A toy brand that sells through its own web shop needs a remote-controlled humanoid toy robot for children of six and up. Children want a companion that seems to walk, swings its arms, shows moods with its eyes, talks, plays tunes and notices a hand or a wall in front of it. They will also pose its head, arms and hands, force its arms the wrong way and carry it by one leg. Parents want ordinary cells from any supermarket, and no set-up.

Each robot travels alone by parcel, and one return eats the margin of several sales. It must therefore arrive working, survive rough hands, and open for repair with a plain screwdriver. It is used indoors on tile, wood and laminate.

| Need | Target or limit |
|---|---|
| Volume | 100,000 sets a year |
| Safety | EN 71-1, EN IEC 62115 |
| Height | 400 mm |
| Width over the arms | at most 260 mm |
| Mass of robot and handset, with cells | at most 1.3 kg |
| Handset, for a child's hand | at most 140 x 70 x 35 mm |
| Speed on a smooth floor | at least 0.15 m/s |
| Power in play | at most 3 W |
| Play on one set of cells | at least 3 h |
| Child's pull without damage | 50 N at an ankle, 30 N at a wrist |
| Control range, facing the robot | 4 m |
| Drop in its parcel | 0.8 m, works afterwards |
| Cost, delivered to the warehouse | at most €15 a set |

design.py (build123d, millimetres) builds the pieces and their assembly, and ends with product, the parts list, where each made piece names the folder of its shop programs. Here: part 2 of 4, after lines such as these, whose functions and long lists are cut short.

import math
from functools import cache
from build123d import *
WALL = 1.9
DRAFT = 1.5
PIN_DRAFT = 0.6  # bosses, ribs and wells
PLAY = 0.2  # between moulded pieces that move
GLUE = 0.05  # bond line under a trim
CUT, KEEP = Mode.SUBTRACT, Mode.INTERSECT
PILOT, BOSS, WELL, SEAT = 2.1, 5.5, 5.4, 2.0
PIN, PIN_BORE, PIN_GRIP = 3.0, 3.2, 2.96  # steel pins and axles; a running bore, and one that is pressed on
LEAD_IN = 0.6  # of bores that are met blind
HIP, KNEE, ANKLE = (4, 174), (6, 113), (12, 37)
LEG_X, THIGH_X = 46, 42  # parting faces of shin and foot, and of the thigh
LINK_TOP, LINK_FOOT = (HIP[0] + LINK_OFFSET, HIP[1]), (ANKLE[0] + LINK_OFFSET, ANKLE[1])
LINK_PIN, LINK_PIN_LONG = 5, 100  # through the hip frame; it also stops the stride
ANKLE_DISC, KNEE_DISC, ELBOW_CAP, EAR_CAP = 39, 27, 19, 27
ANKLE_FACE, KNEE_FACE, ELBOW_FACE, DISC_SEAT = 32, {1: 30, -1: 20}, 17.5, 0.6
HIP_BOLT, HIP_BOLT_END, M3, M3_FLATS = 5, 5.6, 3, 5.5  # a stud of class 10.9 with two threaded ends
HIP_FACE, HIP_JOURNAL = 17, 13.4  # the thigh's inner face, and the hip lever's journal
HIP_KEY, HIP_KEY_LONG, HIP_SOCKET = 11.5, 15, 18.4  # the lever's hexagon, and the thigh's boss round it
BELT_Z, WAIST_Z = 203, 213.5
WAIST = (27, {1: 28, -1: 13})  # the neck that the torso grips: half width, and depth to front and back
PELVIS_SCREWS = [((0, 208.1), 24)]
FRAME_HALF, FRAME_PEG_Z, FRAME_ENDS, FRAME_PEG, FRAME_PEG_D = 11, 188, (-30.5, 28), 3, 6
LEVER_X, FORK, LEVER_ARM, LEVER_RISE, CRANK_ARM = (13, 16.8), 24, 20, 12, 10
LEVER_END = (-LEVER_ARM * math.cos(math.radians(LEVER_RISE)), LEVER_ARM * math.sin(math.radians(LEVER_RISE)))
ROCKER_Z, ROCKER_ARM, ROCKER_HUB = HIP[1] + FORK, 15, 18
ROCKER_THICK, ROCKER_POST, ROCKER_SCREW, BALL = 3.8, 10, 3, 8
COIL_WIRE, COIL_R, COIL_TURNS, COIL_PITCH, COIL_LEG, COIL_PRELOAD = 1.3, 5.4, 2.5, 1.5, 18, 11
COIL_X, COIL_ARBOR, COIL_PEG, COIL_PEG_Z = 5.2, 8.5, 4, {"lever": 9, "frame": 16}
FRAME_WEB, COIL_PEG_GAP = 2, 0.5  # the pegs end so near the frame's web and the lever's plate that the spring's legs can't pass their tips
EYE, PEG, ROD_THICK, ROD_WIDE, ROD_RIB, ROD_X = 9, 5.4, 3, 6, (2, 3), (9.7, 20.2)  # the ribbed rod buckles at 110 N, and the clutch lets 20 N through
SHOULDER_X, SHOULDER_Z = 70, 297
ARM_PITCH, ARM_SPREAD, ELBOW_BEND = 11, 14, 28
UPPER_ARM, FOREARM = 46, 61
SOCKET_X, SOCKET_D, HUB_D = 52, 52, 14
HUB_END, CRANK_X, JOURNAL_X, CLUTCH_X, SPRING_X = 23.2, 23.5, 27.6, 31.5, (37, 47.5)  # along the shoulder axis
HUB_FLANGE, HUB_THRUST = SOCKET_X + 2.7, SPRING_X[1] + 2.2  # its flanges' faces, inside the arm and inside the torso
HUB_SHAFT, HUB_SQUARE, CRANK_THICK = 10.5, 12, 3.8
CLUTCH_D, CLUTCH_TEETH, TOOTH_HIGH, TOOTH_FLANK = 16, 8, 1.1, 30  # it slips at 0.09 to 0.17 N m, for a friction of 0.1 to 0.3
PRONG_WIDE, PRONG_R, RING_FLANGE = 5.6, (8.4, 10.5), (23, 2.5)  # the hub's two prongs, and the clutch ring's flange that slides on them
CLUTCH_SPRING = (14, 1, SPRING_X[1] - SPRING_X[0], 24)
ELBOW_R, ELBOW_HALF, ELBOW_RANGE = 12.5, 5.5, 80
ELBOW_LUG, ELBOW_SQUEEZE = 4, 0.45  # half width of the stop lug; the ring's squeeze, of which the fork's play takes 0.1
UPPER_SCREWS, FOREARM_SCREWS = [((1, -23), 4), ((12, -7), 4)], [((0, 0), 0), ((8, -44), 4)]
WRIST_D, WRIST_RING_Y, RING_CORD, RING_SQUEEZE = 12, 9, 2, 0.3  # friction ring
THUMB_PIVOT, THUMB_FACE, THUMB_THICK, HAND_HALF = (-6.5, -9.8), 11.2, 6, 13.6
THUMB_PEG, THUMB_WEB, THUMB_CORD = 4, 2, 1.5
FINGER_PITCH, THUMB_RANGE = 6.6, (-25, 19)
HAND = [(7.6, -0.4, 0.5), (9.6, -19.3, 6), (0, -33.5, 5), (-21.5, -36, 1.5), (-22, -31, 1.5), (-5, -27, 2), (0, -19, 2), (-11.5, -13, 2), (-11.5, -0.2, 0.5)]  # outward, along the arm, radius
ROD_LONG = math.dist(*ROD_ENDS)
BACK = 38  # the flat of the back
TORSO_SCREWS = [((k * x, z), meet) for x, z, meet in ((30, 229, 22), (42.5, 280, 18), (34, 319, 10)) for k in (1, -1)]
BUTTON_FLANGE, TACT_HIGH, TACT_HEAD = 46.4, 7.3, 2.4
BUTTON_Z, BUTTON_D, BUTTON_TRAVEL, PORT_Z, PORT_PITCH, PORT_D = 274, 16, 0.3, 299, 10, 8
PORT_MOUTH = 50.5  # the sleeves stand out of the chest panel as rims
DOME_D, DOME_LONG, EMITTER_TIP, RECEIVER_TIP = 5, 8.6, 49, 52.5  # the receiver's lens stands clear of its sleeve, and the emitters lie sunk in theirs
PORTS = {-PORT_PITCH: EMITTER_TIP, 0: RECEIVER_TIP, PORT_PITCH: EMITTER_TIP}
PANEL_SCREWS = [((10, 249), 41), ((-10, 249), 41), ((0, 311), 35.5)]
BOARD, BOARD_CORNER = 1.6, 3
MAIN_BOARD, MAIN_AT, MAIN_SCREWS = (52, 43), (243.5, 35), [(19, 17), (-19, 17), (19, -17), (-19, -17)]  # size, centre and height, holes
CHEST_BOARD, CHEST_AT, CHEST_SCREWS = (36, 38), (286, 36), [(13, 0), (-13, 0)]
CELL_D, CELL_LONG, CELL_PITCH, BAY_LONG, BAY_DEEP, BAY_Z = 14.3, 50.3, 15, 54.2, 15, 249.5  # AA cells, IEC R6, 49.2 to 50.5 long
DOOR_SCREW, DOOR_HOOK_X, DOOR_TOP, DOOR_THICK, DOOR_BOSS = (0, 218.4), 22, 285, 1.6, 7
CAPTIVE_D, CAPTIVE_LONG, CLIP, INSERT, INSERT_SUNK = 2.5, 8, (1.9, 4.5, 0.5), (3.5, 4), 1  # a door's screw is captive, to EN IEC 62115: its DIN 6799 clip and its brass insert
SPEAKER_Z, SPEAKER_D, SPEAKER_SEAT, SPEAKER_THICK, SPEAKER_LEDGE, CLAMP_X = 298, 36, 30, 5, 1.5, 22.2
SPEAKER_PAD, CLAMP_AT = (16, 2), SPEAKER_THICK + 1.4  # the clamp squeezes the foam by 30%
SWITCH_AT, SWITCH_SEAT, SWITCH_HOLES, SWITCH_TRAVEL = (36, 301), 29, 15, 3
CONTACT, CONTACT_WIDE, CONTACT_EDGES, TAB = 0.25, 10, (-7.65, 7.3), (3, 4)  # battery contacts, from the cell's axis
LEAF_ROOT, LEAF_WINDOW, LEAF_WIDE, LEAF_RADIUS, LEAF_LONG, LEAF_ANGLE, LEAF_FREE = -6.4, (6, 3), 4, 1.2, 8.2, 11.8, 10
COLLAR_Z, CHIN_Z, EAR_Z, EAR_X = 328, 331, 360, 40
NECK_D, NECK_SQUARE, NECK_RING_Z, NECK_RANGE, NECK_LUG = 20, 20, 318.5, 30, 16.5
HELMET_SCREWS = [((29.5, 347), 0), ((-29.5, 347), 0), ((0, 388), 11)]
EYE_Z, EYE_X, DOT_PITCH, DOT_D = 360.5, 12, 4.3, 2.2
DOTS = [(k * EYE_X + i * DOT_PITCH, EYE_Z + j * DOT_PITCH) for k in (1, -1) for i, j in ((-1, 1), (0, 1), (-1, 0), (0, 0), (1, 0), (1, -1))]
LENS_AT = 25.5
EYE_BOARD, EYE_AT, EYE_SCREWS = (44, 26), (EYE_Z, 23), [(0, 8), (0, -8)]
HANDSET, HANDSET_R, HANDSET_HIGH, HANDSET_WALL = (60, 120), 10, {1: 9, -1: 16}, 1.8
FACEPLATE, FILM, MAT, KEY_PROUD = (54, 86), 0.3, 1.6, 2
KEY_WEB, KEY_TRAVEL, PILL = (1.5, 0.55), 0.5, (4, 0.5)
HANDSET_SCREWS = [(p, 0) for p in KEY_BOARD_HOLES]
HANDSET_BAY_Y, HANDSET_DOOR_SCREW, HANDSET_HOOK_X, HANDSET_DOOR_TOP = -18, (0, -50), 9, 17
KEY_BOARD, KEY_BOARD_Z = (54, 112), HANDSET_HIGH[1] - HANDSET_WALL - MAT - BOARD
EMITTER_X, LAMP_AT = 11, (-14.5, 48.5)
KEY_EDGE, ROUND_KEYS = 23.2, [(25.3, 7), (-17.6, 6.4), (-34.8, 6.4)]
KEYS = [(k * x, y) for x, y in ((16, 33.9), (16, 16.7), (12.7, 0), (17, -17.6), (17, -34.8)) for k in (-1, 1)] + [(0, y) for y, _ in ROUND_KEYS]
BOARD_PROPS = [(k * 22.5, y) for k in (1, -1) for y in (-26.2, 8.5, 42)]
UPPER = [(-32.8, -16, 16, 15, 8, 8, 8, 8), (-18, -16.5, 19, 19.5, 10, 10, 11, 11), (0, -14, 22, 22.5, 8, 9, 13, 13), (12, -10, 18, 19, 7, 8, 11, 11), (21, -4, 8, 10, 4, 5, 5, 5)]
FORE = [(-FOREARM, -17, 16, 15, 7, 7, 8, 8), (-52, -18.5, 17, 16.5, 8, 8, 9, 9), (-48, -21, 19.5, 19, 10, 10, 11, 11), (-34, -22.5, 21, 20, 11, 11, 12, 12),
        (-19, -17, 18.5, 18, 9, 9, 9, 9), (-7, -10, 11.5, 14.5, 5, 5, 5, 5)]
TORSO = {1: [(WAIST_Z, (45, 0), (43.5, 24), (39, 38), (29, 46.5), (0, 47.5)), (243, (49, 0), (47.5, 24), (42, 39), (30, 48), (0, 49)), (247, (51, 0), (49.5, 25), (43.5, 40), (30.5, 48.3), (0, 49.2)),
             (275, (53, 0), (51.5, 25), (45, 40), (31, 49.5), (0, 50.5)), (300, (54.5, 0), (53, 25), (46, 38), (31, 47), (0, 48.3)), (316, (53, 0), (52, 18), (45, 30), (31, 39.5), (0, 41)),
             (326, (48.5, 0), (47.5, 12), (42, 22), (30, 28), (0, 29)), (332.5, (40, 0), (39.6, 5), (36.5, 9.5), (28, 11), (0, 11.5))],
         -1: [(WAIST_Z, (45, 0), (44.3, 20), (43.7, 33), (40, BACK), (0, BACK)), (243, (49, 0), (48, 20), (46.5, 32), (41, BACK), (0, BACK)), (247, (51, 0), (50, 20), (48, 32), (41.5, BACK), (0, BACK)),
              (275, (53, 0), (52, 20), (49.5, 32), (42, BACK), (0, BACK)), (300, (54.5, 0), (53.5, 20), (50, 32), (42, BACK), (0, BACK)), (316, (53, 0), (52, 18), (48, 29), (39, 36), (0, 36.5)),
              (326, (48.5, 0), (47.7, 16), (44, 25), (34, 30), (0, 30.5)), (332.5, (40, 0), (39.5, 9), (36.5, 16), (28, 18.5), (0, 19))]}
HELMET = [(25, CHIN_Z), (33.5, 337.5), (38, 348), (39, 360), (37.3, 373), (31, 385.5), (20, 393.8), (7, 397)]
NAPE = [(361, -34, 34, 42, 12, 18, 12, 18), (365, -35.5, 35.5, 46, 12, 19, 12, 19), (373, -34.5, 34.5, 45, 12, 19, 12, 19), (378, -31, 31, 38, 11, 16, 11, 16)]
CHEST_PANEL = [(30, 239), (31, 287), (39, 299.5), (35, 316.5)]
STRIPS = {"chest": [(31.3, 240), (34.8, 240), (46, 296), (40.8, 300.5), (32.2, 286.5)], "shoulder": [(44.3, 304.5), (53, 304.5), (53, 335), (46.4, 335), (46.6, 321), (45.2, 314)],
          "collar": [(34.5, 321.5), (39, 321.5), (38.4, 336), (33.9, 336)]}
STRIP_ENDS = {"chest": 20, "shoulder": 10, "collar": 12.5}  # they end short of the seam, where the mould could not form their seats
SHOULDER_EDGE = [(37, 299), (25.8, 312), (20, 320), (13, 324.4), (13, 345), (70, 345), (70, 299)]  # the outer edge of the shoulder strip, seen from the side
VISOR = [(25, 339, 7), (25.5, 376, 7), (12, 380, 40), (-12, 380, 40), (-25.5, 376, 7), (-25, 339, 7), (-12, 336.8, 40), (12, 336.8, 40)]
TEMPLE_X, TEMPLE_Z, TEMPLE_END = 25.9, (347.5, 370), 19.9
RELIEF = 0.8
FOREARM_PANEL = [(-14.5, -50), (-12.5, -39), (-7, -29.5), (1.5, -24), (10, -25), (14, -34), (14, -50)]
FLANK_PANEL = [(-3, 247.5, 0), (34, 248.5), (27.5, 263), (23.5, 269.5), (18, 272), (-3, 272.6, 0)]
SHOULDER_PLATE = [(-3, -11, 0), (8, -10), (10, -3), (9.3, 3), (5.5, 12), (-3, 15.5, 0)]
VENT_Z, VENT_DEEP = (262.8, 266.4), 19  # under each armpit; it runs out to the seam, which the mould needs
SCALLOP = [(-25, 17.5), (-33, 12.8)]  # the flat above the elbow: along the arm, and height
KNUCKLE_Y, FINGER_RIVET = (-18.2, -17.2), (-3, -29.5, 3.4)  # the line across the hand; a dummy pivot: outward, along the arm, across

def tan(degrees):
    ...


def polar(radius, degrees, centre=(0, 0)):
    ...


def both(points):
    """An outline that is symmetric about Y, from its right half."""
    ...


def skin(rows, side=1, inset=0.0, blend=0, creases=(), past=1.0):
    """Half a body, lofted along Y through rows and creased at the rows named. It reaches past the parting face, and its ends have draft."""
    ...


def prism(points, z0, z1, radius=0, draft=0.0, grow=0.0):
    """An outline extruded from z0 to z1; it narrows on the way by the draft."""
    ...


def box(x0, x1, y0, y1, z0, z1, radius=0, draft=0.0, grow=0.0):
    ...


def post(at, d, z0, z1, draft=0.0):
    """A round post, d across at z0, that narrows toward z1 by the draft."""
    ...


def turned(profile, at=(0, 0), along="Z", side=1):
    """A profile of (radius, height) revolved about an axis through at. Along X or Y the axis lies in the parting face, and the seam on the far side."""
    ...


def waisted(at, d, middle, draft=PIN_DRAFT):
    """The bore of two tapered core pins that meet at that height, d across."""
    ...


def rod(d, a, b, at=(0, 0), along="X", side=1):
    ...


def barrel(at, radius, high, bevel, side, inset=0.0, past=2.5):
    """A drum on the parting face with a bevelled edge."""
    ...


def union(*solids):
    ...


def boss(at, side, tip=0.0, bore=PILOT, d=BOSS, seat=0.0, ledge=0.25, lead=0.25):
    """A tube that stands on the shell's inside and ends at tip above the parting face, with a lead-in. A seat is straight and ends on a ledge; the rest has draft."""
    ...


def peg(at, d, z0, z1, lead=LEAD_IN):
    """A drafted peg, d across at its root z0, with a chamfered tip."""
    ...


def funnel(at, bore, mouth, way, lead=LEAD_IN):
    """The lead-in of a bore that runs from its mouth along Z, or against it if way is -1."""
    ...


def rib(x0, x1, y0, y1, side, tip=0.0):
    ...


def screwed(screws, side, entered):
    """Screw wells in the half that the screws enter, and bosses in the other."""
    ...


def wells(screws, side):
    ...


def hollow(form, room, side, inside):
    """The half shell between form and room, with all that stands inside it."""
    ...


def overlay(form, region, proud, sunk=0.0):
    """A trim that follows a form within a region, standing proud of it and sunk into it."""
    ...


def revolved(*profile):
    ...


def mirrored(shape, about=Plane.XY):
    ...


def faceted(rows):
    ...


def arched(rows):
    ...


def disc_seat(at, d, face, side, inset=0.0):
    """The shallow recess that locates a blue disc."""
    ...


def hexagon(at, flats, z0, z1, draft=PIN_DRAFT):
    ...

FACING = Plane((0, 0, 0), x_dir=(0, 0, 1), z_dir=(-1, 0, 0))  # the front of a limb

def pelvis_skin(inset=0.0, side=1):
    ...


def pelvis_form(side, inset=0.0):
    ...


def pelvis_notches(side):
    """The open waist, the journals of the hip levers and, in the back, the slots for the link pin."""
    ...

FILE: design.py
def pelvis_half(side):
    half, deep = WAIST[0], WAIST[1][side]
    socket = boss((0, FRAME_PEG_Z), side, abs(FRAME_ENDS[side < 0] - HIP[0]) - FRAME_PEG + 0.1, FRAME_PEG_D + 0.15, FRAME_PEG_D + 3.6, FRAME_PEG, lead=LEAD_IN)
    ties = [rib(x - 2.1, x + 2.1, z + k * 1.7, z + k * 4.4, 1, tip) for (x, z), meet in PELVIS_SCREWS for k, tip in ((1, meet + 1.5), (-1, 36)) if side > 0]  # between boss and belt
    ties += [rib(k * 19.4, k * 26, HIP[1] - 4.6, HIP[1] + 4.6, -1, 13) for k in (1, -1) if side < 0]  # they bear the link's pin
    with BuildPart() as pelvis:
        add([pelvis_form(side), box(-half - 3, half + 3, WAIST_Z + WALL + PLAY, WAIST_Z + 4.6, -side, (deep + 3) * side, draft=DRAFT)])
        if side > 0:  # raised codpiece and buckle
            add([prism(both([(11.5, 177.5), (18.5, 196), (20, 204)]), 20, 50, 1.5, DRAFT) & pelvis_skin(-1.1), prism(both([(8.5, 193.5), (12.5, 204)]), 30, 50, 1.5, DRAFT) & pelvis_skin(-2.2)])
        add(hollow(pelvis.part, pelvis_form(side, WALL), side, [*screwed(PELVIS_SCREWS, side, side < 0), socket, *ties]), mode=Mode.REPLACE)
        for notch in pelvis_notches(side):
            add(notch, mode=CUT)
        if side < 0:
            add(wells(PELVIS_SCREWS, side), mode=CUT)
    return pelvis.part


def make_pelvis_front():
    return pelvis_half(1)


def make_pelvis_back():
    return pelvis_half(-1)


def coil_pegs(owner, centre, root, tip):
    """The two pegs on which a centring spring's legs press."""
    off = COIL_R + (COIL_WIRE + COIL_PEG) / 2
    return [peg((centre[0] + k * off, centre[1] + COIL_PEG_Z[owner]), COIL_PEG + 0.14, root, tip) for k in (1, -1)]


def make_hip_frame():
    """A keel in the robot's middle plane: it holds the hip bolt, the link pin, the rocker and the springs."""
    front, back = FRAME_ENDS[0] + FRAME_PEG, FRAME_ENDS[1] - FRAME_PEG
    deck, post_r = ROCKER_Z - 2.2, ROCKER_POST / 2
    with BuildPart() as frame:
        for side in (1, -1):
            edge = [(front, 184), (-1, 170.2), (back, 170.2), (back, deck - 1), (front, deck - 1)]
            add(prism(edge, 0, 3.5 * side, 1, 1).cut(prism(edge, FRAME_WEB / 2 * side, 3.5 * side, 1, -1, -1.9)))
            add([peg(HIP, COIL_ARBOR, 0, FRAME_HALF * side, 0.3), peg(LINK_TOP, LINK_PIN + 4, 0, FRAME_HALF * side, 0.3), *coil_pegs("frame", HIP, 0, (LEVER_X[0] - COIL_PEG_GAP) * side)])
        add(rod(FRAME_PEG_D, FRAME_ENDS[0], front + 1, (0, FRAME_PEG_Z)))
        add(rod(FRAME_PEG_D, back - 1, FRAME_ENDS[1], (0, FRAME_PEG_Z)))
        add(turned([(0, deck - 2.5), (post_r + 1.2, deck - 2.5), (post_r + 1.2, deck), (post_r, deck), (post_r, deck + 4.1), (post_r - 0.3, deck + 4.4), (0, deck + 4.4)], (HIP[0], 0), "Y"))
        add([waisted(HIP, HIP_BOLT - 0.08, 0, 0.5), waisted(LINK_TOP, LINK_PIN - 0.08, 0, 0.5), rocker_pilot()], mode=CUT)
    return frame.part


def rocker_pilot(out=0.0):
    return rod(0.8 * ROCKER_SCREW, ROCKER_Z - 4.4, ROCKER_Z + 3 + out, (HIP[0], 0), "Y")


def make_left_hip_lever():
    """Drawn about the hip axis. Its fork drives the rocker, its arm the rod, its pegs the spring, and its hexagon sits in the thigh."""
    z0, z1 = LEVER_X
    face, bore = THIGH_X - HIP_FACE, HIP_BOLT + 0.15
    tip = face + HIP_KEY_LONG
    with BuildPart() as lever:
        with BuildSketch(Plane.XY.offset(z0)):
            Circle(HIP_JOURNAL / 2)
            Polygon((0, -5), (0, 5), (-LEVER_ARM, 3.5), (-LEVER_ARM, -3.5), align=None, rotation=-LEVER_RISE)
            Polygon(*both([(6, 0), (11.5, 9), (11.5, FORK - 1), (8, FORK + 3.5)]), align=None)
            with Locations(LEVER_END):
                Circle(4)
            with Locations((0, FORK + 3.6)):
                RectangleRounded(BALL + PLAY, 14, 2, mode=CUT)
        extrude(amount=z1 - z0)
        add([post((0, 0), HIP_JOURNAL, z1, face - 0.05, PIN_DRAFT), post((0, 0), COIL_ARBOR, z0, FRAME_HALF + PLAY, PIN_DRAFT), post(LEVER_END, PEG, z0, ROD_X[0] - PLAY)])
        add(hexagon((0, 0), HIP_KEY, face - 0.1, tip) & peg((0, 0), HIP_JOURNAL + 1, face - 1, tip, 2.2))
        add(coil_pegs("lever", (0, 0), z0, FRAME_WEB / 2 + COIL_PEG_GAP))
        add([waisted((0, 0), bore, (z0 + z1) / 2), post((0, 0), 5.8, (z0 + z1) / 2, tip + 1, -PIN_DRAFT), post(LEVER_END, PILOT, 0, 20)], mode=CUT)
        add(funnel((0, 0), bore, FRAME_HALF + PLAY, 1), mode=CUT)
    return lever.part


def make_right_hip_lever():
    return mirrored(make_left_hip_lever())


def make_rocker():
    """It ties the legs in opposition, and bears a child's push on both at once: 280 N on each ball."""
    with BuildPart() as rocker:
        with BuildSketch():
            Circle(ROCKER_HUB / 2)
            Polygon(*both([(5, -7.2), (ROCKER_ARM - 2.6, -3), (ROCKER_ARM - 2.6, 3), (5, 7.2)]), align=None)
        extrude(amount=ROCKER_THICK / 2, both=True)
        ball = Sphere(BALL / 2, mode=Mode.PRIVATE) & Box(BALL + 1, BALL + 1, ROCKER_THICK, mode=Mode.PRIVATE)
        with Locations((ROCKER_ARM, 0), (-ROCKER_ARM, 0)):
            add(ball)
        Hole((ROCKER_POST + PLAY) / 2)
    return rocker.part


def coil_path():
    """The centring spring's wire from tip to tip: a leg, the coil about Z, and a leg. The legs point toward -Y."""
    with BuildLine() as path:
        turns = Helix(COIL_PITCH, COIL_PITCH * COIL_TURNS, COIL_R)
        Line(turns @ 0 - Vector(0, COIL_LEG), turns @ 0)
        Line(turns @ 1, turns @ 1 - Vector(0, COIL_LEG))
    return path.wire()


def make_centring_spring():
    with BuildPart() as spring:
        path = coil_path()
        with BuildSketch(Plane(path @ 0, z_dir=path % 0)):
            Circle(COIL_WIRE / 2)
        sweep(path=path)
    return spring.part


def rod_side(under, over=0.0):
    """A band along the rod's inner face, seen from the front: it steps outward from the hip lever to the crank."""
    jog = ROD_X[1] - ROD_X[0]
    spine = [(-30, 0), (45, 0), (ROD_LONG - 16, jog), (ROD_LONG + 30, jog)]
    return Plane.XZ * prism([*((x, z - under) for x, z in spine), *((x, z + over) for x, z in spine[::-1])], -30, 30)


def make_arm_rod():
    with BuildPart() as bar:
        with BuildSketch(Plane.XY.offset(-1)):
            with Locations((ROD_LONG / 2, 0)):
                Rectangle(ROD_LONG, ROD_WIDE)
            with Locations((0, 0), (ROD_LONG, 0)):
                Circle(EYE / 2)
                Circle((PEG + PLAY) / 2, mode=CUT)
        extrude(amount=20)
        add(rod_side(0, ROD_THICK), mode=KEEP)
        add(rod_side(ROD_RIB[1], 1) & box(EYE / 2 + 0.5, ROD_LONG - EYE / 2 - 0.5, -ROD_RIB[0] / 2, ROD_RIB[0] / 2, -10, 30))
    return bar.part


def crank_pin_profile():
    """From its head, which lies under Z = 0: the rod's journal, then a shoulder and the end that is pressed into the crank."""
    journal = CRANK_X - ROD_X[1] + PLAY
    tip = journal + CRANK_THICK - PLAY
    return [(0, -1.6), (3.5, -1.6), (3.8, -1.3), (3.8, 0), (PEG / 2, 0), (PEG / 2, journal - 0.4), (PEG / 2 - 0.4, journal), (PIN / 2, journal), (PIN / 2, tip - 0.4), (PIN / 2 - 0.4, tip), (0, tip)]


def make_crank_pin():
    """It joins rod and crank once both lie in the torso."""
    return revolved(*crank_pin_profile())


# ---------------------------------------------------------------- shoulders; heights are distances from the robot's middle
def clutch_teeth(z):
    """Radial teeth of one section, standing toward -Z from z."""
    half = 0.2 + TOOTH_HIGH / tan(TOOTH_FLANK)
    with BuildPart() as teeth:
        with BuildSketch(Plane.YZ.offset(3)):
            Polygon((-half, z), (half, z), (0.2, z - TOOTH_HIGH), (-0.2, z - TOOTH_HIGH), align=None)
        tooth = extrude(amount=CLUTCH_D, mode=Mode.PRIVATE)
        with PolarLocations(0, CLUTCH_TEETH):
            add(tooth)
    return teeth.part


def make_shoulder_hub():
    flange = HUB_FLANGE
    with BuildPart() as hub:
        add(revolved((0, SPRING_X[1]), (11, SPRING_X[1]), (10.95, HUB_THRUST), (HUB_D / 2, HUB_THRUST + 0.15), (HUB_D / 2, flange - 0.1), (9.5, flange), (9.45, flange + 2.4), (0, flange + 2.4)))
        add(box(-HUB_SQUARE / 2, HUB_SQUARE / 2, -HUB_SQUARE / 2, HUB_SQUARE / 2, flange + 2.4, flange + 14, 1, PIN_DRAFT))
        add(post((0, 0), HUB_SHAFT + 0.3, SPRING_X[1], CLUTCH_X + 0.1, PIN_DRAFT))
        add([box(-PRONG_WIDE / 2, PRONG_WIDE / 2, k * PRONG_R[0], k * PRONG_R[1], SPRING_X[1], SPRING_X[0] - RING_FLANGE[1] - 0.5, draft=PIN_DRAFT) for k in (1, -1)])
        add(post((0, 0), 6.1, CLUTCH_X + 0.1, HUB_END, PIN_DRAFT))
        add([post((0, 0), 8.8, flange + 14, SPRING_X[1] + 2, PIN_DRAFT), post((0, 0), 4.6, SPRING_X[1] + 2, CLUTCH_X + 2, PIN_DRAFT), post((0, 0), PILOT, HUB_END, CLUTCH_X + 2, PIN_DRAFT)], mode=CUT)
    return hub.part


def make_shoulder_crank():
    with BuildPart() as crank:
        with BuildSketch(Plane.XY.offset(CRANK_X)):
            Circle(CLUTCH_D / 2 + 2)
            with Locations((CRANK_ARM, 0)):
                Circle(4.2)
        extrude(amount=CRANK_THICK, taper=PIN_DRAFT)
        add(post((0, 0), CLUTCH_D, CRANK_X, CLUTCH_X, PIN_DRAFT))
        add(post((0, 0), 12.6, CRANK_X, CLUTCH_X - 3, PIN_DRAFT).cut(post((0, 0), 9.6, CLUTCH_X - 3, CRANK_X, PIN_DRAFT)), mode=CUT)
        add([clutch_teeth(CLUTCH_X), post((0, 0), 6.25, 0, 50), post((CRANK_ARM, 0), PIN_GRIP, 0, 50), funnel((CRANK_ARM, 0), PIN_GRIP, CRANK_X, 1, 0.3)], mode=CUT)
    return crank.part


def make_clutch_ring():
    """It is keyed at its flange, far outside the teeth, so that the torque can't bind it on the hub."""
    flange = SPRING_X[0] - RING_FLANGE[1]
    with BuildPart() as ring:
        with BuildSketch(Plane.XY.offset(flange)):
            Circle(RING_FLANGE[0] / 2)
            with GridLocations(0, 2 * PRONG_R[0] + 4.6, 1, 2):
                Rectangle(PRONG_WIDE, 5, mode=CUT)
        extrude(amount=RING_FLANGE[1])
        add(post((0, 0), CLUTCH_D - 0.2, flange, CLUTCH_X, PIN_DRAFT))
        add(clutch_teeth(CLUTCH_X) & post((0, 0), CLUTCH_D - 0.4, 0, 50))
        add(post((0, 0), HUB_SHAFT + 0.35, 0, 50), mode=CUT)
    return ring.part


def make_clutch_spring():
    outer, wire, fitted, _ = CLUTCH_SPRING
    with BuildPart() as spring:
        with BuildSketch():
            Circle(outer / 2)
            Circle(outer / 2 - wire, mode=CUT)
        extrude(amount=fitted)
    return spring.part


# ---------------------------------------------------------------- arms
def on_shoulder(shape):
    """From the shoulder's axis, measured along X from the robot's middle, into the upper arm's frame."""
    return Rot(Z=-ARM_SPREAD) * Pos(-SHOULDER_X, 0) * shape


@cache
def upper_skin(inset=0.0, side=1):
    return skin(faceted(UPPER), side, inset)


@cache
def upper_form(side, inset=0.0):
    face, r, half = SOCKET_X + inset, ELBOW_R - 0.2 - inset, ELBOW_HALF + 0.03 - inset
    drum = turned([(0, face), (17 - inset, face + 1), (19 - inset, face + 2.6), (18 - inset, 66), (0, 66)], (0, 0), "X", side)
    knuckle = rod(2 * r, -9, 9, (0, -UPPER_ARM), "X", side) & box(-half, half, -70, -20, (-2.6 - inset / 4) * side, 20 * side, draft=PIN_DRAFT)
    neck = box(-ELBOW_HALF, ELBOW_HALF, -UPPER_ARM, -25, (-2 - inset / 4) * side, (10 - inset) * side, draft=PIN_DRAFT, grow=-inset - 0.15)
    body = upper_skin(inset, side)
    if side > 0:
        (y0, z0), (y1, z1) = SCALLOP
        body = body.cut(across_hand([(2 * z0 - z1, 2 * y0 - y1), (30, 2 * y0 - y1), (30, 1.1 * y1 - 0.1 * y0), (1.1 * z1 - 0.1 * z0, 1.1 * y1 - 0.1 * y0)]).translate((0, 0, -1.17 * inset)))
    return union(body, on_shoulder(drum), knuckle, neck)


def side_panel(points, side, x0, x1):
    """The region of a panel that is drawn from the side, between x0 and x1."""
    return FACING * prism([(side * p[0], *p[1:]) for p in points], -x0, -x1, 2.5)


def upper_notches(side):
    """Bores for the hub and for the elbow's pivot."""
    square = box(SOCKET_X + 4, 72, -HUB_SQUARE / 2 - 0.1, HUB_SQUARE / 2 + 0.1, -side, (HUB_SQUARE / 2 + 0.05) * side, draft=PIN_DRAFT)
    return [on_shoulder(rod(HUB_D + 0.15, 45, SOCKET_X + 3, side=side)), on_shoulder(square), rod(WELL + 3.2, -8, -1, (0, -UPPER_ARM), side=side), rod(BOSS + 0.35, 1, 8, (0, -UPPER_ARM), side=side)]


@cache
def upper_half(side):
    walls = [on_shoulder(rib(x, x + 1.6, -10, 10, side)) for x in (SOCKET_X + 5.4, SOCKET_X + 13.5)]
    with BuildPart() as arm:
        plate = side_panel(SHOULDER_PLATE, side, 12, 30) & upper_skin(-RELIEF, side)
        add(hollow(upper_form(side).fuse(plate), upper_form(side, WALL), side, [*screwed(UPPER_SCREWS, side, side < 0), *walls]))
        add(box(-ELBOW_HALF - 4.2, 0.8 - ELBOW_HALF, -UPPER_ARM - 9.5, -UPPER_ARM - 4.9, 0, ELBOW_LUG * side, draft=PIN_DRAFT))  # the lug that meets the elbow's stops
        for notch in upper_notches(side):
            add(notch, mode=CUT)
        if side < 0:
            add(wells(UPPER_SCREWS, side), mode=CUT)
    return arm.part


def make_left_upper_arm_front():
    return upper_half(1)


def make_left_upper_arm_back():
    return upper_half(-1)


def make_right_upper_arm_front():
    return mirrored(upper_half(1), Plane.YZ)


def make_right_upper_arm_back():
    return mirrored(upper_half(-1), Plane.YZ)


@cache
def fore_skin(inset=0.0):
    return skin(faceted(FORE), 1, inset, 0, (-52, -48))


@cache
def fore_form(outer, inset=0.0):
    body = union(fore_skin(inset), barrel((0, 0), ELBOW_R, ELBOW_FACE, 1.2 + 0.6 * inset, 1, inset))
    return body.cut(disc_seat((0, 0), ELBOW_CAP, ELBOW_FACE, 1, inset)) if outer else body


def fore_notches():
    """The fork for the elbow, and the wrist's journal with the seat of its friction ring."""
    fork = [post((0, 0), 2 * ELBOW_R + 1.4, -1, ELBOW_HALF + 0.1, PIN_DRAFT), prism([(0, 0), (-25, 0), (-25, -16), (0, -10.6)], -1.5, ELBOW_HALF + 0.1, draft=PIN_DRAFT)]
    wrist = turned([(0, -FOREARM - 2), (WRIST_D / 2 + 0.1, -FOREARM - 2), (WRIST_D / 2 + 0.1, 3 - FOREARM), (WRIST_D / 2 + RING_CORD - RING_SQUEEZE, 6 - FOREARM),
                    (WRIST_D / 2 + RING_CORD - RING_SQUEEZE, 12 - FOREARM), (0, 12 - FOREARM)], (0, 0), "Y")
    return [union(*fork), wrist]


@cache
def fore_half(outer):
    ring_y = WRIST_RING_Y - FOREARM
    inside = [*screwed(FOREARM_SCREWS, 1, not outer), rib(-25, 25, ring_y - 1.1, ring_y + 1.1, 1)]
    panel = prism(FOREARM_PANEL, 8, 30, 4, DRAFT) & fore_skin(-RELIEF)
    if not outer:  # stops for wrist and elbow
        inside += [rib(k * 9.6, k * 20, -FOREARM, 4.8 - FOREARM, 1, 2.05) for k in (1, -1)]
        inside += [rib(k * (ELBOW_LUG + 0.05), k * 13, -8.6, -5.3, 1, ELBOW_HALF + PLAY).rotate(Axis.Z, bend) for k, bend in ((-1, 0), (1, ELBOW_RANGE))]
    with BuildPart() as arm:
        add(hollow(fore_form(outer).fuse(panel), fore_form(outer, WALL), 1, inside))
        add(fore_notches()[1], mode=CUT)
        add(fore_notches()[0].cut(*inside[:1]), mode=CUT)
        if outer:  # the seat of the elbow's friction ring
            seat = ELBOW_HALF + RING_CORD - ELBOW_SQUEEZE
            add(turned([(4.9, ELBOW_HALF + 0.4), (WRIST_D / 2 - 0.05, ELBOW_HALF + 0.4), (WRIST_D / 2, seat), (7.8, seat), (7.95, ELBOW_FACE - 1.5), (4.75, ELBOW_FACE - 1.5)]))
        else:
            add(wells(FOREARM_SCREWS, 1), mode=CUT)
    return arm.part


def make_left_forearm_outer():
    return fore_half(True)


def make_left_forearm_inner():
    return mirrored(fore_half(False))


def make_right_forearm_outer():
    return mirrored(fore_half(True))


def make_right_forearm_inner():
    return fore_half(False)


def ring_groove(r, at):
    """The profile of two beads that keep a friction ring on a shaft."""
    half = RING_CORD / 2 + 0.1
    return [(r, at - 2.5), (r + 0.8, at - 1.7), (r + 0.8, at - half), (r, at - half), (r, at + half), (r + 0.8, at + half), (r + 0.8, at + 1.7), (r, at + 2.5)]


def across_hand(profile, half=30.0, radius=0):
    """A profile of (outward, along the arm) drawn right across the hand."""
    return Plane((0, 0, 0), x_dir=(0, 0, 1), z_dir=(-1, 0, 0)) * prism(profile, -half, half, radius)


def hand_pockets():
    """What the core forms from the palm's side: the hollow of palm and fingers, and the recess for the thumb."""
    under = across_hand([(-30, -3), (5.6, -3.8), (7, -18.4), (-1.4, -31), (-19.5, -33.3), (-30, -33.9)])
    fingers = [box(k * FINGER_PITCH - 2, k * FINGER_PITCH + 2, -45, -19.6, -25, 15, draft=PIN_DRAFT) for k in (-1.5, -0.5, 0.5, 1.5)]
    palm = box(2.5 - THUMB_FACE, HAND_HALF - 2.2, -18, 0, -25, 15, draft=PIN_DRAFT).cut(box(-15, -3, THUMB_PIVOT[1] - 1.9, THUMB_PIVOT[1] + 1.9, -15, 20, draft=-PIN_DRAFT))
    return [*(under & p for p in (*fingers, palm)), box(-20, -THUMB_FACE, THUMB_PIVOT[1] - 8, THUMB_PIVOT[1] + 5.3, -25, THUMB_PIVOT[0] + 4.6, draft=PIN_DRAFT, grow=0.4)]


def on_thumb(d, x0, x1):
    return Pos(0, 0, THUMB_PIVOT[0]) * rod(d, x0 - THUMB_FACE, x1 - THUMB_FACE, (0, THUMB_PIVOT[1]))


def hand_slides(out=0.0):
    """Side cores: the bore of the wrist peg; the seat of the thumb's friction ring, with the pilot of its screw; the finger's dummy pivot."""
    bore = turned([(0, -1), (3.9, -1), (3.9 + 13 * tan(1), 12), (3.9 + 13 * tan(1), 12.5 + out), (0, 12.5 + out)], (0, 0), "Y")
    rivet = Pos(0, 0, FINGER_RIVET[0]) * rod(FINGER_RIVET[2], -HAND_HALF - out, 0.8 - HAND_HALF, (0, FINGER_RIVET[1]))
    return [bore, on_thumb(THUMB_PEG + 2 * THUMB_CORD + 0.5, -3 - out, 0.8 * THUMB_CORD).fuse(on_thumb(1.6, 0, 5.5)), rivet]


@cache
def make_left_hand():
    """The wrist is the origin; the fingers point to -Y and curl toward -Z."""
    with BuildPart() as hand:
        add(across_hand(HAND) & box(-HAND_HALF, HAND_HALF, -50, 5, -24, 12, draft=1))
        skin_off = across_hand([(12, -19), (8.6, -19), (-0.6, -32.6), (-24, -35.3), (-24, -45), (12, -45)])
        add([skin_off & box(k * FINGER_PITCH - 0.5, k * FINGER_PITCH + 0.5, -50, -10, -25, 15, draft=-PIN_DRAFT) for k in (-1, 0, 1)], mode=CUT)  # between the fingers
        add([box(-20, 20, *KNUCKLE_Y, 8.7, 15), *(box(k * (HAND_HALF - 1), k * 20, *KNUCKLE_Y, 1, 15, draft=-PIN_DRAFT) for k in (1, -1))], mode=CUT)
        add(turned([(0, -1.5), (WRIST_D / 2, -1.5), (WRIST_D / 2, 2.6), (9.2, 2.7), (9.2, 4.5), (WRIST_D / 2, 4.6), *ring_groove(WRIST_D / 2, WRIST_RING_Y), (0, WRIST_RING_Y + 2.5)], (0, 0), "Y"))
        add(box(-2, 2, 2.7, 4.5, 5.5, 11.3, draft=PIN_DRAFT))  # the lug that meets the wrist's stops
        for cutter in (*hand_pockets(), *hand_slides()):
            add(cutter, mode=CUT)
        add(on_thumb(THUMB_PEG, -THUMB_WEB, THUMB_CORD).cut(on_thumb(1.6, -5, 5)))
    return hand.part


def make_right_hand():
    return mirrored(make_left_hand())


def thumb_pockets():
    return [post((0, 0), 5.8, THUMB_WEB, 8, -DRAFT), prism([(-5, 0.6), (-10.5, -0.3), (-10.5, -3.2), (-5, -2.2)], THUMB_WEB, 8, 0.8, -DRAFT),
            prism([(-12.3, -2.2), (-14.4, -4.2), (-14.6, -12.6), (-13, -12.6)], THUMB_WEB, 8, 0.6, -DRAFT)]


@cache
def make_left_thumb():
    """Drawn about its peg, with X outward and Y up the arm."""
    with BuildPart() as thumb:
        add(prism([(4.3, 4.3, 4.2), (-1.6, 4.3, 6), (-12.5, 1.7, 3), (-16.5, -3.6, 3), (-16.3, -15.6, 2.3), (-11.4, -15.6, 2.3), (-10, -5.2, 1), (4.3, -4.3, 4.1)], 0, THUMB_THICK, draft=DRAFT))
        add([*thumb_pockets(), post((0, 0), THUMB_PEG + PLAY, -1, 3)], mode=CUT)
    return thumb.part


def make_right_thumb():
    return mirrored(make_left_thumb(), Plane.YZ)


# ---------------------------------------------------------------- torso
@cache
def torso_skin(inset=0.0, side=1):
    return skin(arched(TORSO[side]), side, inset, 6, (243, 247, 326))


def socket_wall(k, side, face, half, draft):
    """All that lies outside one face of the flat wall behind a shoulder."""
    return box(k * face, k * 80, SHOULDER_Z - half, SHOULDER_Z + half, -6 * side, 60 * side, draft=draft)


def socket(k, side):
    """The cup in which a shoulder turns."""
    return rod(SOCKET_D, k * 45, k * 79, (0, SHOULDER_Z), "X", side) & socket_wall(k, side, SOCKET_X - 0.1, 40, PIN_DRAFT)


def bay_room(cells, y, mouth, grow=0.0, deep=BAY_DEEP):
    """A battery bay, sunk from the face at Z = mouth toward +Z."""
    half = cells * CELL_PITCH / 2
    return box(-half, half, y - BAY_LONG / 2, y + BAY_LONG / 2, mouth + deep + grow, mouth - 3, draft=-PIN_DRAFT, grow=grow)


def bay_ribs(cells, y, mouth):
    """Cradles between the cells, and the ribs behind which the contacts slide in."""
    floor, ribs = mouth + BAY_DEEP, []
    for k in range(1, cells):
        x = (k - cells / 2) * CELL_PITCH
        ribs.append(Plane.XZ.offset(-y) * prism([(x - 2.2, floor + 0.5), (x + 2.2, floor + 0.5), (x + 0.5, floor - 3.2), (x - 0.5, floor - 3.2)], -14, 14))
    for x, end, wide in contact_places(cells):
        for k in (1, -1):
            face = y + end * (BAY_LONG / 2 - CONTACT - 0.1)
            ribs += [box(x + k * (wide / 2 - 1.1), x + k * (wide / 2 + 1.2), face, face - end * 1.2, floor + 0.5, floor - 3), box(x + k * (wide / 2 + 0.1), x + k * (wide / 2 + 1.2), face - end * 0.5, face + end * 1.2, floor + 0.5, floor - 3)]
    return ribs


def contact_places(cells):
    """Place, end and width of each contact: the bridges that chain the cells, then the two terminals."""
    x = lambda k: (k - (cells - 1) / 2) * CELL_PITCH
    return [*((x(k + 0.5), (-1) ** k, CELL_PITCH + CONTACT_WIDE) for k in range(cells - 1)), (x(0), -1, CONTACT_WIDE), (x(cells - 1), (-1) ** (cells - 1), CONTACT_WIDE)]


def tab_slots(cells, y, mouth):
    """Where the terminals' solder tabs pass the bay's floor."""
    return [box(x - 2, x + 2, y + end * BAY_LONG / 2, y + end * (BAY_LONG / 2 - 1.1), mouth + BAY_DEEP - 0.5, mouth + BAY_DEEP + 3) for x, end, _ in contact_places(cells)[-2:]]


@cache
def torso_form(side, inset=0.0):
    hood = prism(both([(54.5, 262), (57, 301), (69, 330)]), -5 * side, 40 * side, 0, DRAFT, -inset * 3)
    rings = rod(SOCKET_D + 5 - 2 * inset, -75, 75, (0, SHOULDER_Z), "X", side) & hood
    saddle = box(-31, 31, 324.5, 350, -5 * side, 60 * side, 7, -2, inset)
    collar = turned([(0, 320), (24.5 - inset, 320), (23.5 - inset, 324.5 - inset / 2), (20.5 - inset / 2, COLLAR_Z - 0.6 - inset), (0, COLLAR_Z + 0.6 - inset)], (0, 0), "Y", side)
    form = union(torso_skin(inset, side), rings).cut(saddle).fuse(collar)
    if inset == WALL:
        return form.cut(*(socket_wall(k, side, SOCKET_X - WALL + 0.1, SOCKET_D / 2 + WALL, -PIN_DRAFT) for k in (1, -1)))
    return form if inset else form.cut(socket(1, side), socket(-1, side))


def torso_notches(side):
    """Journals for hubs, cranks and neck, the mouth for the pelvis and, in the front, the vents."""
    half, deep = WAIST[0] + 0.1, WAIST[1][side] - HIP[0] * side + 0.1
    neck = turned([(0, 310), (NECK_D / 2 + RING_CORD - RING_SQUEEZE, 310), (NECK_D / 2 + RING_CORD - RING_SQUEEZE, 321), (NECK_D / 2 + 0.1, 322), (NECK_D / 2 + 0.1, 335), (0, 335)], (0, 0), "Y", side)
    vents = [box(k * 47, k * 58, *VENT_Z, -1, VENT_DEEP, draft=DRAFT) for k in (1, -1) if side > 0]
    return [*vents, rod(HUB_D + 0.25, -60, 60, (0, SHOULDER_Z), "X", side), rod(CLUTCH_D + 0.2, -35, 35, (0, SHOULDER_Z), "X", side), neck, box(-half, half, 205, WAIST_Z + 3.5, -side, deep * side, draft=1)]


def flank_panels(side):
    return [side_panel(FLANK_PANEL, side, k * 40, k * 60).cut(socket(k, side)) & torso_skin(-RELIEF, side) for k in (1, -1)]


def torso_ribs(side):
    return [*(rib(k * JOURNAL_X, k * (JOURNAL_X + 2), SHOULDER_Z - 11.5, SHOULDER_Z + 11.5, side) for k in (1, -1)), rib(-15, 15, NECK_RING_Z - 1, NECK_RING_Z + 1, side)]


def board_bosses(at, holes):
    return [boss((x, at[0] + y), 1, at[1]) for x, y in holes]


def shoulder_edge(grow=0.0):
    return FACING * prism(SHOULDER_EDGE, -80, 80, grow=grow)

def strip_region(name, k=1, grow=0.0):
    region = prism([(k * x, z) for x, z in STRIPS[name]], STRIP_ENDS[name] - grow, 60, 0.8, grow=grow)
    return region & shoulder_edge(grow) if name == "shoulder" else region


def chest_holes(grow=0.0):
    return [post((0, BUTTON_Z), BUTTON_D + 0.4 + grow, 44, 60), *(post((x, PORT_Z), PORT_D + 0.3 + grow, 44, 60) for x in PORTS)]


def make_torso_front():
    inside = [*torso_ribs(1), *screwed(TORSO_SCREWS, 1, False), *board_bosses(MAIN_AT, MAIN_SCREWS), *board_bosses(CHEST_AT, CHEST_SCREWS),
              *(post(p, 8.6, tip - 1.8, 60, -PIN_DRAFT) for p, tip in PANEL_SCREWS)]
    with BuildPart() as torso:
        add(hollow(torso_form(1).fuse(*flank_panels(1)), torso_form(1, WALL), 1, inside))
        for notch in torso_notches(1):
            add(notch, mode=CUT)
        add([strip_region(name, k, 0.1).cut(torso_skin(0.6)) for name in STRIPS for k in (1, -1)], mode=CUT)
        add([*chest_holes(0.4), *(post(p, BOSS + 0.2, tip, 60, -PIN_DRAFT) for p, tip in PANEL_SCREWS)], mode=CUT)
        add([post(p, 2.8, tip - 3, tip + 1) for p, tip in PANEL_SCREWS], mode=CUT)
    return torso.part


def door_windows(x, top, mouth):
    return [box(k * x - 3.3, k * x + 3.3, top - 4.6, top + 1.4, mouth - 1, mouth + 2.5) for k in (1, -1)]


def insert_hole(at, mouth):
    """Behind a door's screw: room for its clip, the seat of the insert, and room for its tip."""
    clip, seat = CLIP[1] / 2 + 0.35, INSERT_SUNK + INSERT[1]
    steps = [(clip, -1), (clip, INSERT_SUNK), (INSERT[0] / 2, INSERT_SUNK), (INSERT[0] / 2, seat), (CAPTIVE_D / 2 + 0.2, seat), (CAPTIVE_D / 2 + 0.2, 7.5), (0, 7.5), (0, -1)]
    return turned([(r, mouth + z) for r, z in steps], at)


def switch_holes():
    return [(SWITCH_AT[0], SWITCH_AT[1] + k * SWITCH_HOLES / 2) for k in (1, -1)]


def make_torso_back():
    """Battery bay, speaker slots"""
    stop = NECK_LUG * math.sin(math.radians(NECK_RANGE)) + 3 * math.cos(math.radians(NECK_RANGE)) + 0.1
    inside = [*torso_ribs(-1), *screwed(TORSO_SCREWS, -1, True), bay_room(5, BAY_Z, -BACK, 1.8), post(DOOR_SCREW, DOOR_BOSS, -29, -45, -PIN_DRAFT),
              boss((0, SPEAKER_Z), -1, SPEAKER_SEAT - 3, SPEAKER_D + 0.3, SPEAKER_D + 3.2, 3, SPEAKER_LEDGE), *(boss((k * CLAMP_X, SPEAKER_Z), -1, SPEAKER_SEAT - CLAMP_AT) for k in (1, -1)),
              *(boss(p, -1, SWITCH_SEAT, 1.6, 4.4) for p in switch_holes()), *(rib(k * stop, k * (stop + 1.8), 323.4, COLLAR_Z, -1, 9.5) for k in (1, -1))]
    with BuildPart() as torso:
        add(hollow(torso_form(-1).fuse(*flank_panels(-1)), torso_form(-1, WALL), -1, inside))
        for notch in torso_notches(-1):
            add(notch, mode=CUT)
        add(bay_room(5, BAY_Z, -BACK).cut(*bay_ribs(5, BAY_Z, -BACK)), mode=CUT)
        add(wells(TORSO_SCREWS, -1), mode=CUT)
        add([*tab_slots(5, BAY_Z, -BACK), *door_windows(DOOR_HOOK_X, DOOR_TOP, -BACK), insert_hole(DOOR_SCREW, -BACK)], mode=CUT)
        add([box(-half, half, SPEAKER_Z + y - 0.9, SPEAKER_Z + y + 0.9, -34, -45, 0.8) for y, half in ((-8, 10), (-4, 13), (0, 14), (4, 13), (8, 10))], mode=CUT)
        add(box(SWITCH_AT[0] - 1.8, SWITCH_AT[0] + 1.8, SWITCH_AT[1] - 3.3, SWITCH_AT[1] + 3.3, -32, -45), mode=CUT)
    return torso.part


def make_chest_panel():
    with BuildPart() as panel:
        add(overlay(torso_skin, prism(both(CHEST_PANEL), 20, 60, 1.5), 1.5))
        add([boss(p, 1, tip) & torso_skin(-0.5) for p, tip in PANEL_SCREWS])
        add(chest_holes(), mode=CUT)
    return panel.part


@cache
def strip(name):
    with BuildPart() as trim:
        add(overlay(torso_skin, strip_region(name), 1, 0.6))
    return trim.part


def make_left_chest_strip():
    return strip("chest")


def make_right_chest_strip():
    return mirrored(strip("chest"), Plane.YZ)


def make_left_shoulder_strip():
    return strip("shoulder")


def make_right_shoulder_strip():
    return mirrored(strip("shoulder"), Plane.YZ)


def make_left_collar_strip():
    return strip("collar")


def make_right_collar_strip():
    return mirrored(strip("collar"), Plane.YZ)


def make_button():
    """Its stem sits on the square head of the tact switch, and its flange keeps it in the chest."""
    r, stem = BUTTON_D / 2, CHEST_AT[1] + TACT_HIGH
    with BuildPart() as button:
        with BuildSketch(Plane.XZ):
            with BuildLine():
                Polyline((0, 54.2), (0, 52.3), (0.9, 52.3), (1, stem - 2), (2.95, stem - 2), (3.1, 52.2), (r - 1.6, 51.8), (r - 1.4, BUTTON_FLANGE), (r + 1.5, BUTTON_FLANGE), (r + 1.5, BUTTON_FLANGE + 1.2), (r, BUTTON_FLANGE + 1.2), (r - 0.1, 52.8), (r - 0.7, 53.4))
                TangentArc((0, 54.2), (r - 0.7, 53.4), tangent=(1, 0))
            make_face()
        revolve(axis=Axis.Z)
        with BuildSketch(Plane.XY.offset(stem)):
            Rectangle(TACT_HEAD + PLAY, TACT_HEAD + PLAY)
        extrude(amount=-2, mode=CUT)
    return button.part


def make_sensor_bezel():
    """Three opaque sleeves, greyed with carbon black and closed down to the chest board, keep the emitters' light from the receiver. Each dome sits on a ledge, and its soldered leads hold the bezel down."""
    foot = CHEST_AT[1]
    with BuildPart() as bezel:
        with BuildSketch(Plane.XY.offset(foot)):
            RectangleRounded(2 * PORT_PITCH + 10, 10, 2)
        extrude(amount=1.4)
        add([peg((x, 0), PORT_D + 0.25, foot + 1, PORT_MOUTH, 0.4) for x in PORTS])
        add([post((x, 0), DOME_D + 0.05, tip - DOME_LONG, PORT_MOUTH + 1, -0.5) for x, tip in PORTS.items()], mode=CUT)
        add([post((x, 0), 3.6, tip - DOME_LONG + 0.1, foot - 1, -PIN_DRAFT) for x, tip in PORTS.items()], mode=CUT)
    return bezel.part


def make_speaker_clamp():
    with BuildPart() as clamp:
        with BuildSketch():
            Polygon(*both([(9, -7), (CLAMP_X, -3.4), (CLAMP_X, 3.4), (9, 7)]), align=None)
            with GridLocations(2 * CLAMP_X, 0, 2, 1):
                Circle(3.4)
                Circle(1.4, mode=CUT)
        extrude(amount=1.8)
    return clamp.part


def battery_door(cells, y, screw, hook_x, top):
    """It lies on the face Z = 0. Its two hooks go under that wall, and its one captive screw draws it down or lifts it"""
    half = cells * CELL_PITCH / 2 + 2
    with BuildPart() as door:
        with BuildSketch():
            with Locations((0, (top + y - BAY_LONG / 2 - 2) / 2)):
                RectangleRounded(2 * half, top - y + BAY_LONG / 2 + 2, 2.5)
            with Locations(screw):
                Circle(4.2)
                Circle(1.4, mode=CUT)
        extrude(amount=-DOOR_THICK)
        hook = [(top - 1.6, -0.5), (top, -0.5), (top, WALL + 0.05), (top + 2.8, WALL + 0.05), (top + 3.8, WALL + 0.5), (top + 3.8, WALL + 1.4), (top - 1.5, WALL + 1.4)]
        add([Plane.YZ.offset(k * hook_x) * prism(hook, -3, 3) for k in (1, -1)])
    return door.part


def make_battery_door():
    return battery_door(5, BAY_Z, DOOR_SCREW, DOOR_HOOK_X, DOOR_TOP)


def contact_outline(leaves, tab):
    """Its barbs bite into the ribs of the bay."""
    half, (low, high) = ((leaves - 1) * CELL_PITCH + CONTACT_WIDE) / 2, CONTACT_EDGES
    return both([(half, low), (half, high - 2.2), (half + 0.35, high - 2.2), (half, high - 0.6), (half, high), *([(TAB[0] / 2, high), (TAB[0] / 2, high + TAB[1])] if tab else [])])


def contact(leaves, tab):
    """A stamped plate on Z = 0 with a spring leaf lanced for each cell; Y points into the bay's floor"""
    r, root = LEAF_RADIUS, LEAF_ROOT
    with BuildPart() as plate:
        with BuildSketch():
            Polygon(*contact_outline(leaves, tab), align=None)
            with Locations((0, (root + LEAF_WINDOW[1]) / 2)), GridLocations(CELL_PITCH, 0, leaves, 1):
                Rectangle(LEAF_WINDOW[0], LEAF_WINDOW[1] - root, mode=CUT)
        extrude(amount=CONTACT)
        with BuildSketch(Plane.YZ):
            centre, way = (root, CONTACT + r), polar(LEAF_LONG, LEAF_ANGLE)
            inner, outer = (polar(q, LEAF_ANGLE - 90, centre) for q in (r, r + CONTACT))
            with BuildLine():
                RadiusArc((root, CONTACT), inner, -r)
                Polyline(inner, Vector(inner) + Vector(way), Vector(outer) + Vector(way), outer)
                RadiusArc(outer, (root, 0), r + CONTACT)
                Line((root, 0), (root, CONTACT))
            make_face()
        leaf = extrude(amount=LEAF_WIDE / 2, both=True, mode=Mode.PRIVATE)
        with GridLocations(CELL_PITCH, 0, leaves, 1):
            add(leaf)
    return plate.part


def make_bridge_contact():
    return contact(2, False)


def make_terminal_contact():
    return contact(1, True)


# ---------------------------------------------------------------- head
@cache
def dome(inset=0.0, side=1):
    """The helmet's round body."""
    line = Edge.make_spline(HELMET)
    points = [line @ (k / 10) + (line % (k / 10)).rotate(Axis.Z, 90) * inset for k in range(11)]
    points[0] = Vector(HELMET[0][0] - 2 - inset / 3, CHIN_Z - 1 + inset)
    profile = [Edge.make_spline(points), *Wire.make_polygon([points[-1], (0, points[-1].Y + 0.5), (0, points[0].Y), points[0]], close=False).edges()]
    chin = box(-60, 60, CHIN_Z - 0.3 + inset, 450, (-2.4 - inset / 4) * side, 60 * side, draft=0.7)
    return Solid.revolve(Face(Wire(profile)), 360, Axis.Y).rotate(Axis.Y, 90 * side) & chin


@cache
def helmet_form(side, inset=0.0):
    crest = dome(inset - 2.2, side) & box(-12, 12, 387.5, 410, -3 * side, 50 * side, draft=DRAFT, grow=-inset)
    r, x = 19 - inset, EAR_X - inset
    ears = turned([(0, -x - 0.9), (r - 2.5, -x), (r, 2.5 - x), (r + 1, -22), (r + 1, 22), (r, x - 2.5), (r - 2.5, x), (0, x + 0.9)], (0, EAR_Z), "X", side)
    nape = [skin(faceted(NAPE), side, inset)] if side < 0 else []
    return union(dome(inset, side), crest, ears, *nape)


def helmet_notches(side):
    half = NECK_SQUARE / 2 + 0.1
    return [*(rod(EAR_CAP - 3, k * 35, k * 50, (0, EAR_Z), "X", side) for k in (1, -1)), box(-half, half, CHIN_Z - 3, CHIN_Z + 4, -side, half * side, draft=PIN_DRAFT)]


def visor_region(grow=0.0):
    return prism(VISOR, 10, 50, grow=grow)


def temple_region(k=1, grow=0.0):
    return FACING * box(TEMPLE_END, 60, *TEMPLE_Z, -k * (TEMPLE_X - grow), -k * 45, 3, grow=grow)


def helmet_half(side):
    with BuildPart() as helmet:
        add(hollow(helmet_form(side), helmet_form(side, WALL), side, screwed(HELMET_SCREWS, side, side < 0)))
        add(helmet_notches(side), mode=CUT)
        if side > 0:
            add([region.cut(dome(0.7)) for region in (visor_region(0.1), temple_region(1, 0.1), temple_region(-1, 0.1))], mode=CUT)
            add(visor_region(-1.8), mode=CUT)
        else:
            add(wells(HELMET_SCREWS, side), mode=CUT)
    return helmet.part


def make_helmet_front():
    return helmet_half(1)


def make_helmet_back():
    return helmet_half(-1)


def make_visor():
    with BuildPart() as visor:
        add(overlay(dome, visor_region(), 0.7, 0.7))
    return visor.part


@cache
def make_left_temple_plate():
    with BuildPart() as plate:
        add(overlay(dome, temple_region(), 0.6, 0.7))
    return plate.part


def make_right_temple_plate():
    return mirrored(make_left_temple_plate(), Plane.YZ)


def make_ear_cap():
    r = EAR_CAP / 2
    with BuildPart() as cap:
        with BuildSketch(Plane.XZ):
            Polygon((0, 4), (r - 1.6, 1.3), (r - 0.6, 1.6), (r, 1.1), (r, 0), (r - 1.54, 0), (r - 1.54, -1.8), (r - 1.9, -2.2), (r - 2.9, -2.2), (r - 3, 0), (0, 2.4), align=None)
        revolve(axis=Axis.Z)
    return cap.part


def eye_screws():
    return [(x, EYE_Z + y) for x, y in EYE_SCREWS]


def make_eye_mask():
    """A black screen behind the visor, which carries the eye board."""
    with BuildPart() as mask:
        add((visor_region(0.3) & dome(WALL + GLUE)).cut(dome(WALL + 1.4)))
        add([boss(p, 1, EYE_AT[1]) & dome(WALL + 0.7) for p in eye_screws()])
        add([post(p, DOT_D + 0.1, 20, 50) for p in DOTS], mode=CUT)
    return mask.part


def make_eye_lens():
    """Twelve light pipes on a plate, between the LEDs and the mask"""
    with BuildPart() as lens:
        with BuildSketch(Plane.XY.offset(LENS_AT)):
            with Locations((0, EYE_Z)):
                RectangleRounded(38, 14, 2)
            with Locations(*eye_screws()):
                Circle(BOSS / 2 + 0.2, mode=CUT)
        extrude(amount=1.4)
        add([post(p, DOT_D + 0.05, LENS_AT + 1, math.sqrt(37.3 ** 2 - p[0] ** 2), PIN_DRAFT) for p in DOTS])
    return lens.part


def neck_bore(out=0.0):
    return turned([(0, NECK_RING_Z - 3 - out), (8.1, NECK_RING_Z - 3 - out), (8.1, NECK_RING_Z - 2.5), (7.7, CHIN_Z + 6), (0, CHIN_Z + 6)], (0, 0), "Y")


def make_neck():
    """Its square sits in the helmet; its flange, lug and friction ring turn in the torso."""
    r, low, under, top = NECK_D / 2, NECK_RING_Z - 2.5, COLLAR_Z - WALL - 0.45, CHIN_Z + WALL + 0.15
    with BuildPart() as neck:
        add(turned([(0, low), *ring_groove(r, NECK_RING_Z), (r, under - 2.1), (13, under - 1.9), (13, under), (r, under + 0.2), (r, COLLAR_Z + 0.1), (17, COLLAR_Z + 0.5),
                    (17, CHIN_Z - 0.9), (r - 1, CHIN_Z - 0.45), (r - 1, top - 0.15), (14, top + 0.15), (14, top + 2.4), (0, top + 3.3)], (0, 0), "Y"))
        add([box(-NECK_SQUARE / 2, NECK_SQUARE / 2, CHIN_Z - 1.2, top + 0.6, 0, k * (NECK_SQUARE / 2 - 0.1), draft=PIN_DRAFT) for k in (1, -1)])
        add(box(-3, 3, under - 1.8, under - 0.1, -10.5, -NECK_LUG, draft=PIN_DRAFT))
        add(neck_bore(), mode=CUT)
    return neck.part


# ---------------------------------------------------------------- handset
def key_faces(grow=0.0):
    """The thirteen keys, grown all round."""
    with BuildSketch() as keys:
        for y, size in ((33.9, (19.4, 11.8)), (16.7, (19.4, 11.8)), (0, (21, 10.4))):
            with Locations((0, y)), GridLocations(2 * KEY_EDGE - size[0], 0, 2, 1):
                RectangleRounded(size[0] + 2 * grow, size[1] + 2 * grow, 2 + grow)
        with Locations((0, -26.2)), GridLocations(2 * KEY_EDGE - 13.4, 17.2, 2, 2):
            RectangleRounded(13.4 + 2 * grow, 12.4 + 2 * grow, 2 + grow)
        for y, r in ROUND_KEYS:
            with Locations((0, y)):
                Circle(r + 4.2 - grow, mode=CUT)
        for y, r in ROUND_KEYS:
            with Locations((0, y)):
                Circle(r + grow)
    return keys.sketch


def handset_form(side, inset=0.0):
    with BuildPart() as form:
        with BuildSketch():
            RectangleRounded(HANDSET[0] - 2 * inset, HANDSET[1] - 2 * inset, HANDSET_R - inset)
        extrude(amount=(HANDSET_HIGH[side] - inset) * side, taper=1)
        fillet(form.faces().sort_by(Axis.Z)[-(side > 0)].edges(), 3.2 - inset)
    return form.part


def emitter_notch(side):
    return rod(5.15, HANDSET[1] / 2 - 3, 70, (EMITTER_X, 0), "Y", side)


def handset_half(side, inside):
    stop = HANDSET[1] / 2 - HANDSET_WALL - 1.2
    inside = [*inside, *screwed(HANDSET_SCREWS, side, side < 0), *([rib(EMITTER_X - 3.5, EMITTER_X + 3.5, stop - 1.4, stop, side, 0.8)] if side < 0 else [])]
    return hollow(handset_form(side), handset_form(side, HANDSET_WALL), side, inside).cut(emitter_notch(side))


def make_handset_front():
    top = HANDSET_HIGH[1]
    with BuildPart() as front:
        add(handset_half(1, []))
        add([box(-HANDSET[0] / 2 - 0.7, 1 - HANDSET[0] / 2, y0, y1, 0, 2.6, 0.3) for y0, y1 in ((11, 17), (21, 39))])  # dummy side keys
        with BuildSketch(Plane.XY.offset(top)):
            Rectangle(FACEPLATE[0] + 0.3, FACEPLATE[1] + 0.3)
            with Locations((0, LAMP_AT[1])):
                SlotOverall(14, 3)
            with Locations((0, -50.5)):
                Circle(4.5)
        extrude(amount=-FILM - GLUE, mode=CUT)
        with BuildSketch(Plane.XY.offset(top)):
            add(key_faces(0.3))
            with Locations(LAMP_AT):
                Circle(1.6)
        extrude(amount=-3, mode=CUT)
    return front.part


def make_handset_back():
    mouth = -HANDSET_HIGH[-1]
    props = [post(p, 3.2, KEY_BOARD_Z, mouth, -PIN_DRAFT) for p in BOARD_PROPS]
    with BuildPart() as back:
        add(handset_half(-1, [bay_room(2, HANDSET_BAY_Y, mouth, 1.6), post(HANDSET_DOOR_SCREW, DOOR_BOSS, mouth + 9, mouth, -PIN_DRAFT), *props]))
        add(bay_room(2, HANDSET_BAY_Y, mouth).cut(*bay_ribs(2, HANDSET_BAY_Y, mouth)), mode=CUT)
        add(wells(HANDSET_SCREWS, -1), mode=CUT)
        add([*tab_slots(2, HANDSET_BAY_Y, mouth), *door_windows(HANDSET_HOOK_X, HANDSET_DOOR_TOP, mouth), insert_hole(HANDSET_DOOR_SCREW, mouth)], mode=CUT)
    return back.part


def make_handset_door():
    return battery_door(2, HANDSET_BAY_Y, HANDSET_DOOR_SCREW, HANDSET_HOOK_X, HANDSET_DOOR_TOP)


def make_keypad():
    """Each key stands on a thin web. Under it a carbon pill, moulded in, bridges two pads of the board"""
    with BuildPart() as pad:
        with BuildSketch():
            RectangleRounded(52, 88, 2)
        extrude(amount=MAT)
        add(key_faces())
        extrude(amount=MAT + HANDSET_WALL + KEY_PROUD)
        with BuildSketch():
            add(key_faces(KEY_WEB[0]))
        extrude(amount=MAT - KEY_WEB[1], mode=CUT)
        with BuildSketch(Plane.XY.offset(MAT)):
            with Locations(*KEYS):
                Circle(PILL[0] / 2 + 1)
        extrude(amount=KEY_TRAVEL + PLAY - MAT)
        add(pills(), mode=CUT)
    return pad.part


def pills():
    return [Pos(*at, KEY_TRAVEL) * make_carbon_pill() for at in KEYS]


def make_faceplate():
    with BuildPart() as plate:
        with BuildSketch():
            RectangleRounded(*FACEPLATE, 0.6)
            add(key_faces(0.3), mode=CUT)
        extrude(amount=FILM)
    return plate.part


# ---------------------------------------------------------------- boards, bare
def board(size, holes, d=2.8):
    with BuildPart() as plate:
        with BuildSketch():
            RectangleRounded(*size, BOARD_CORNER)
            with Locations(*holes):
                Circle(d / 2, mode=CUT)
        extrude(amount=BOARD)
    return plate.part
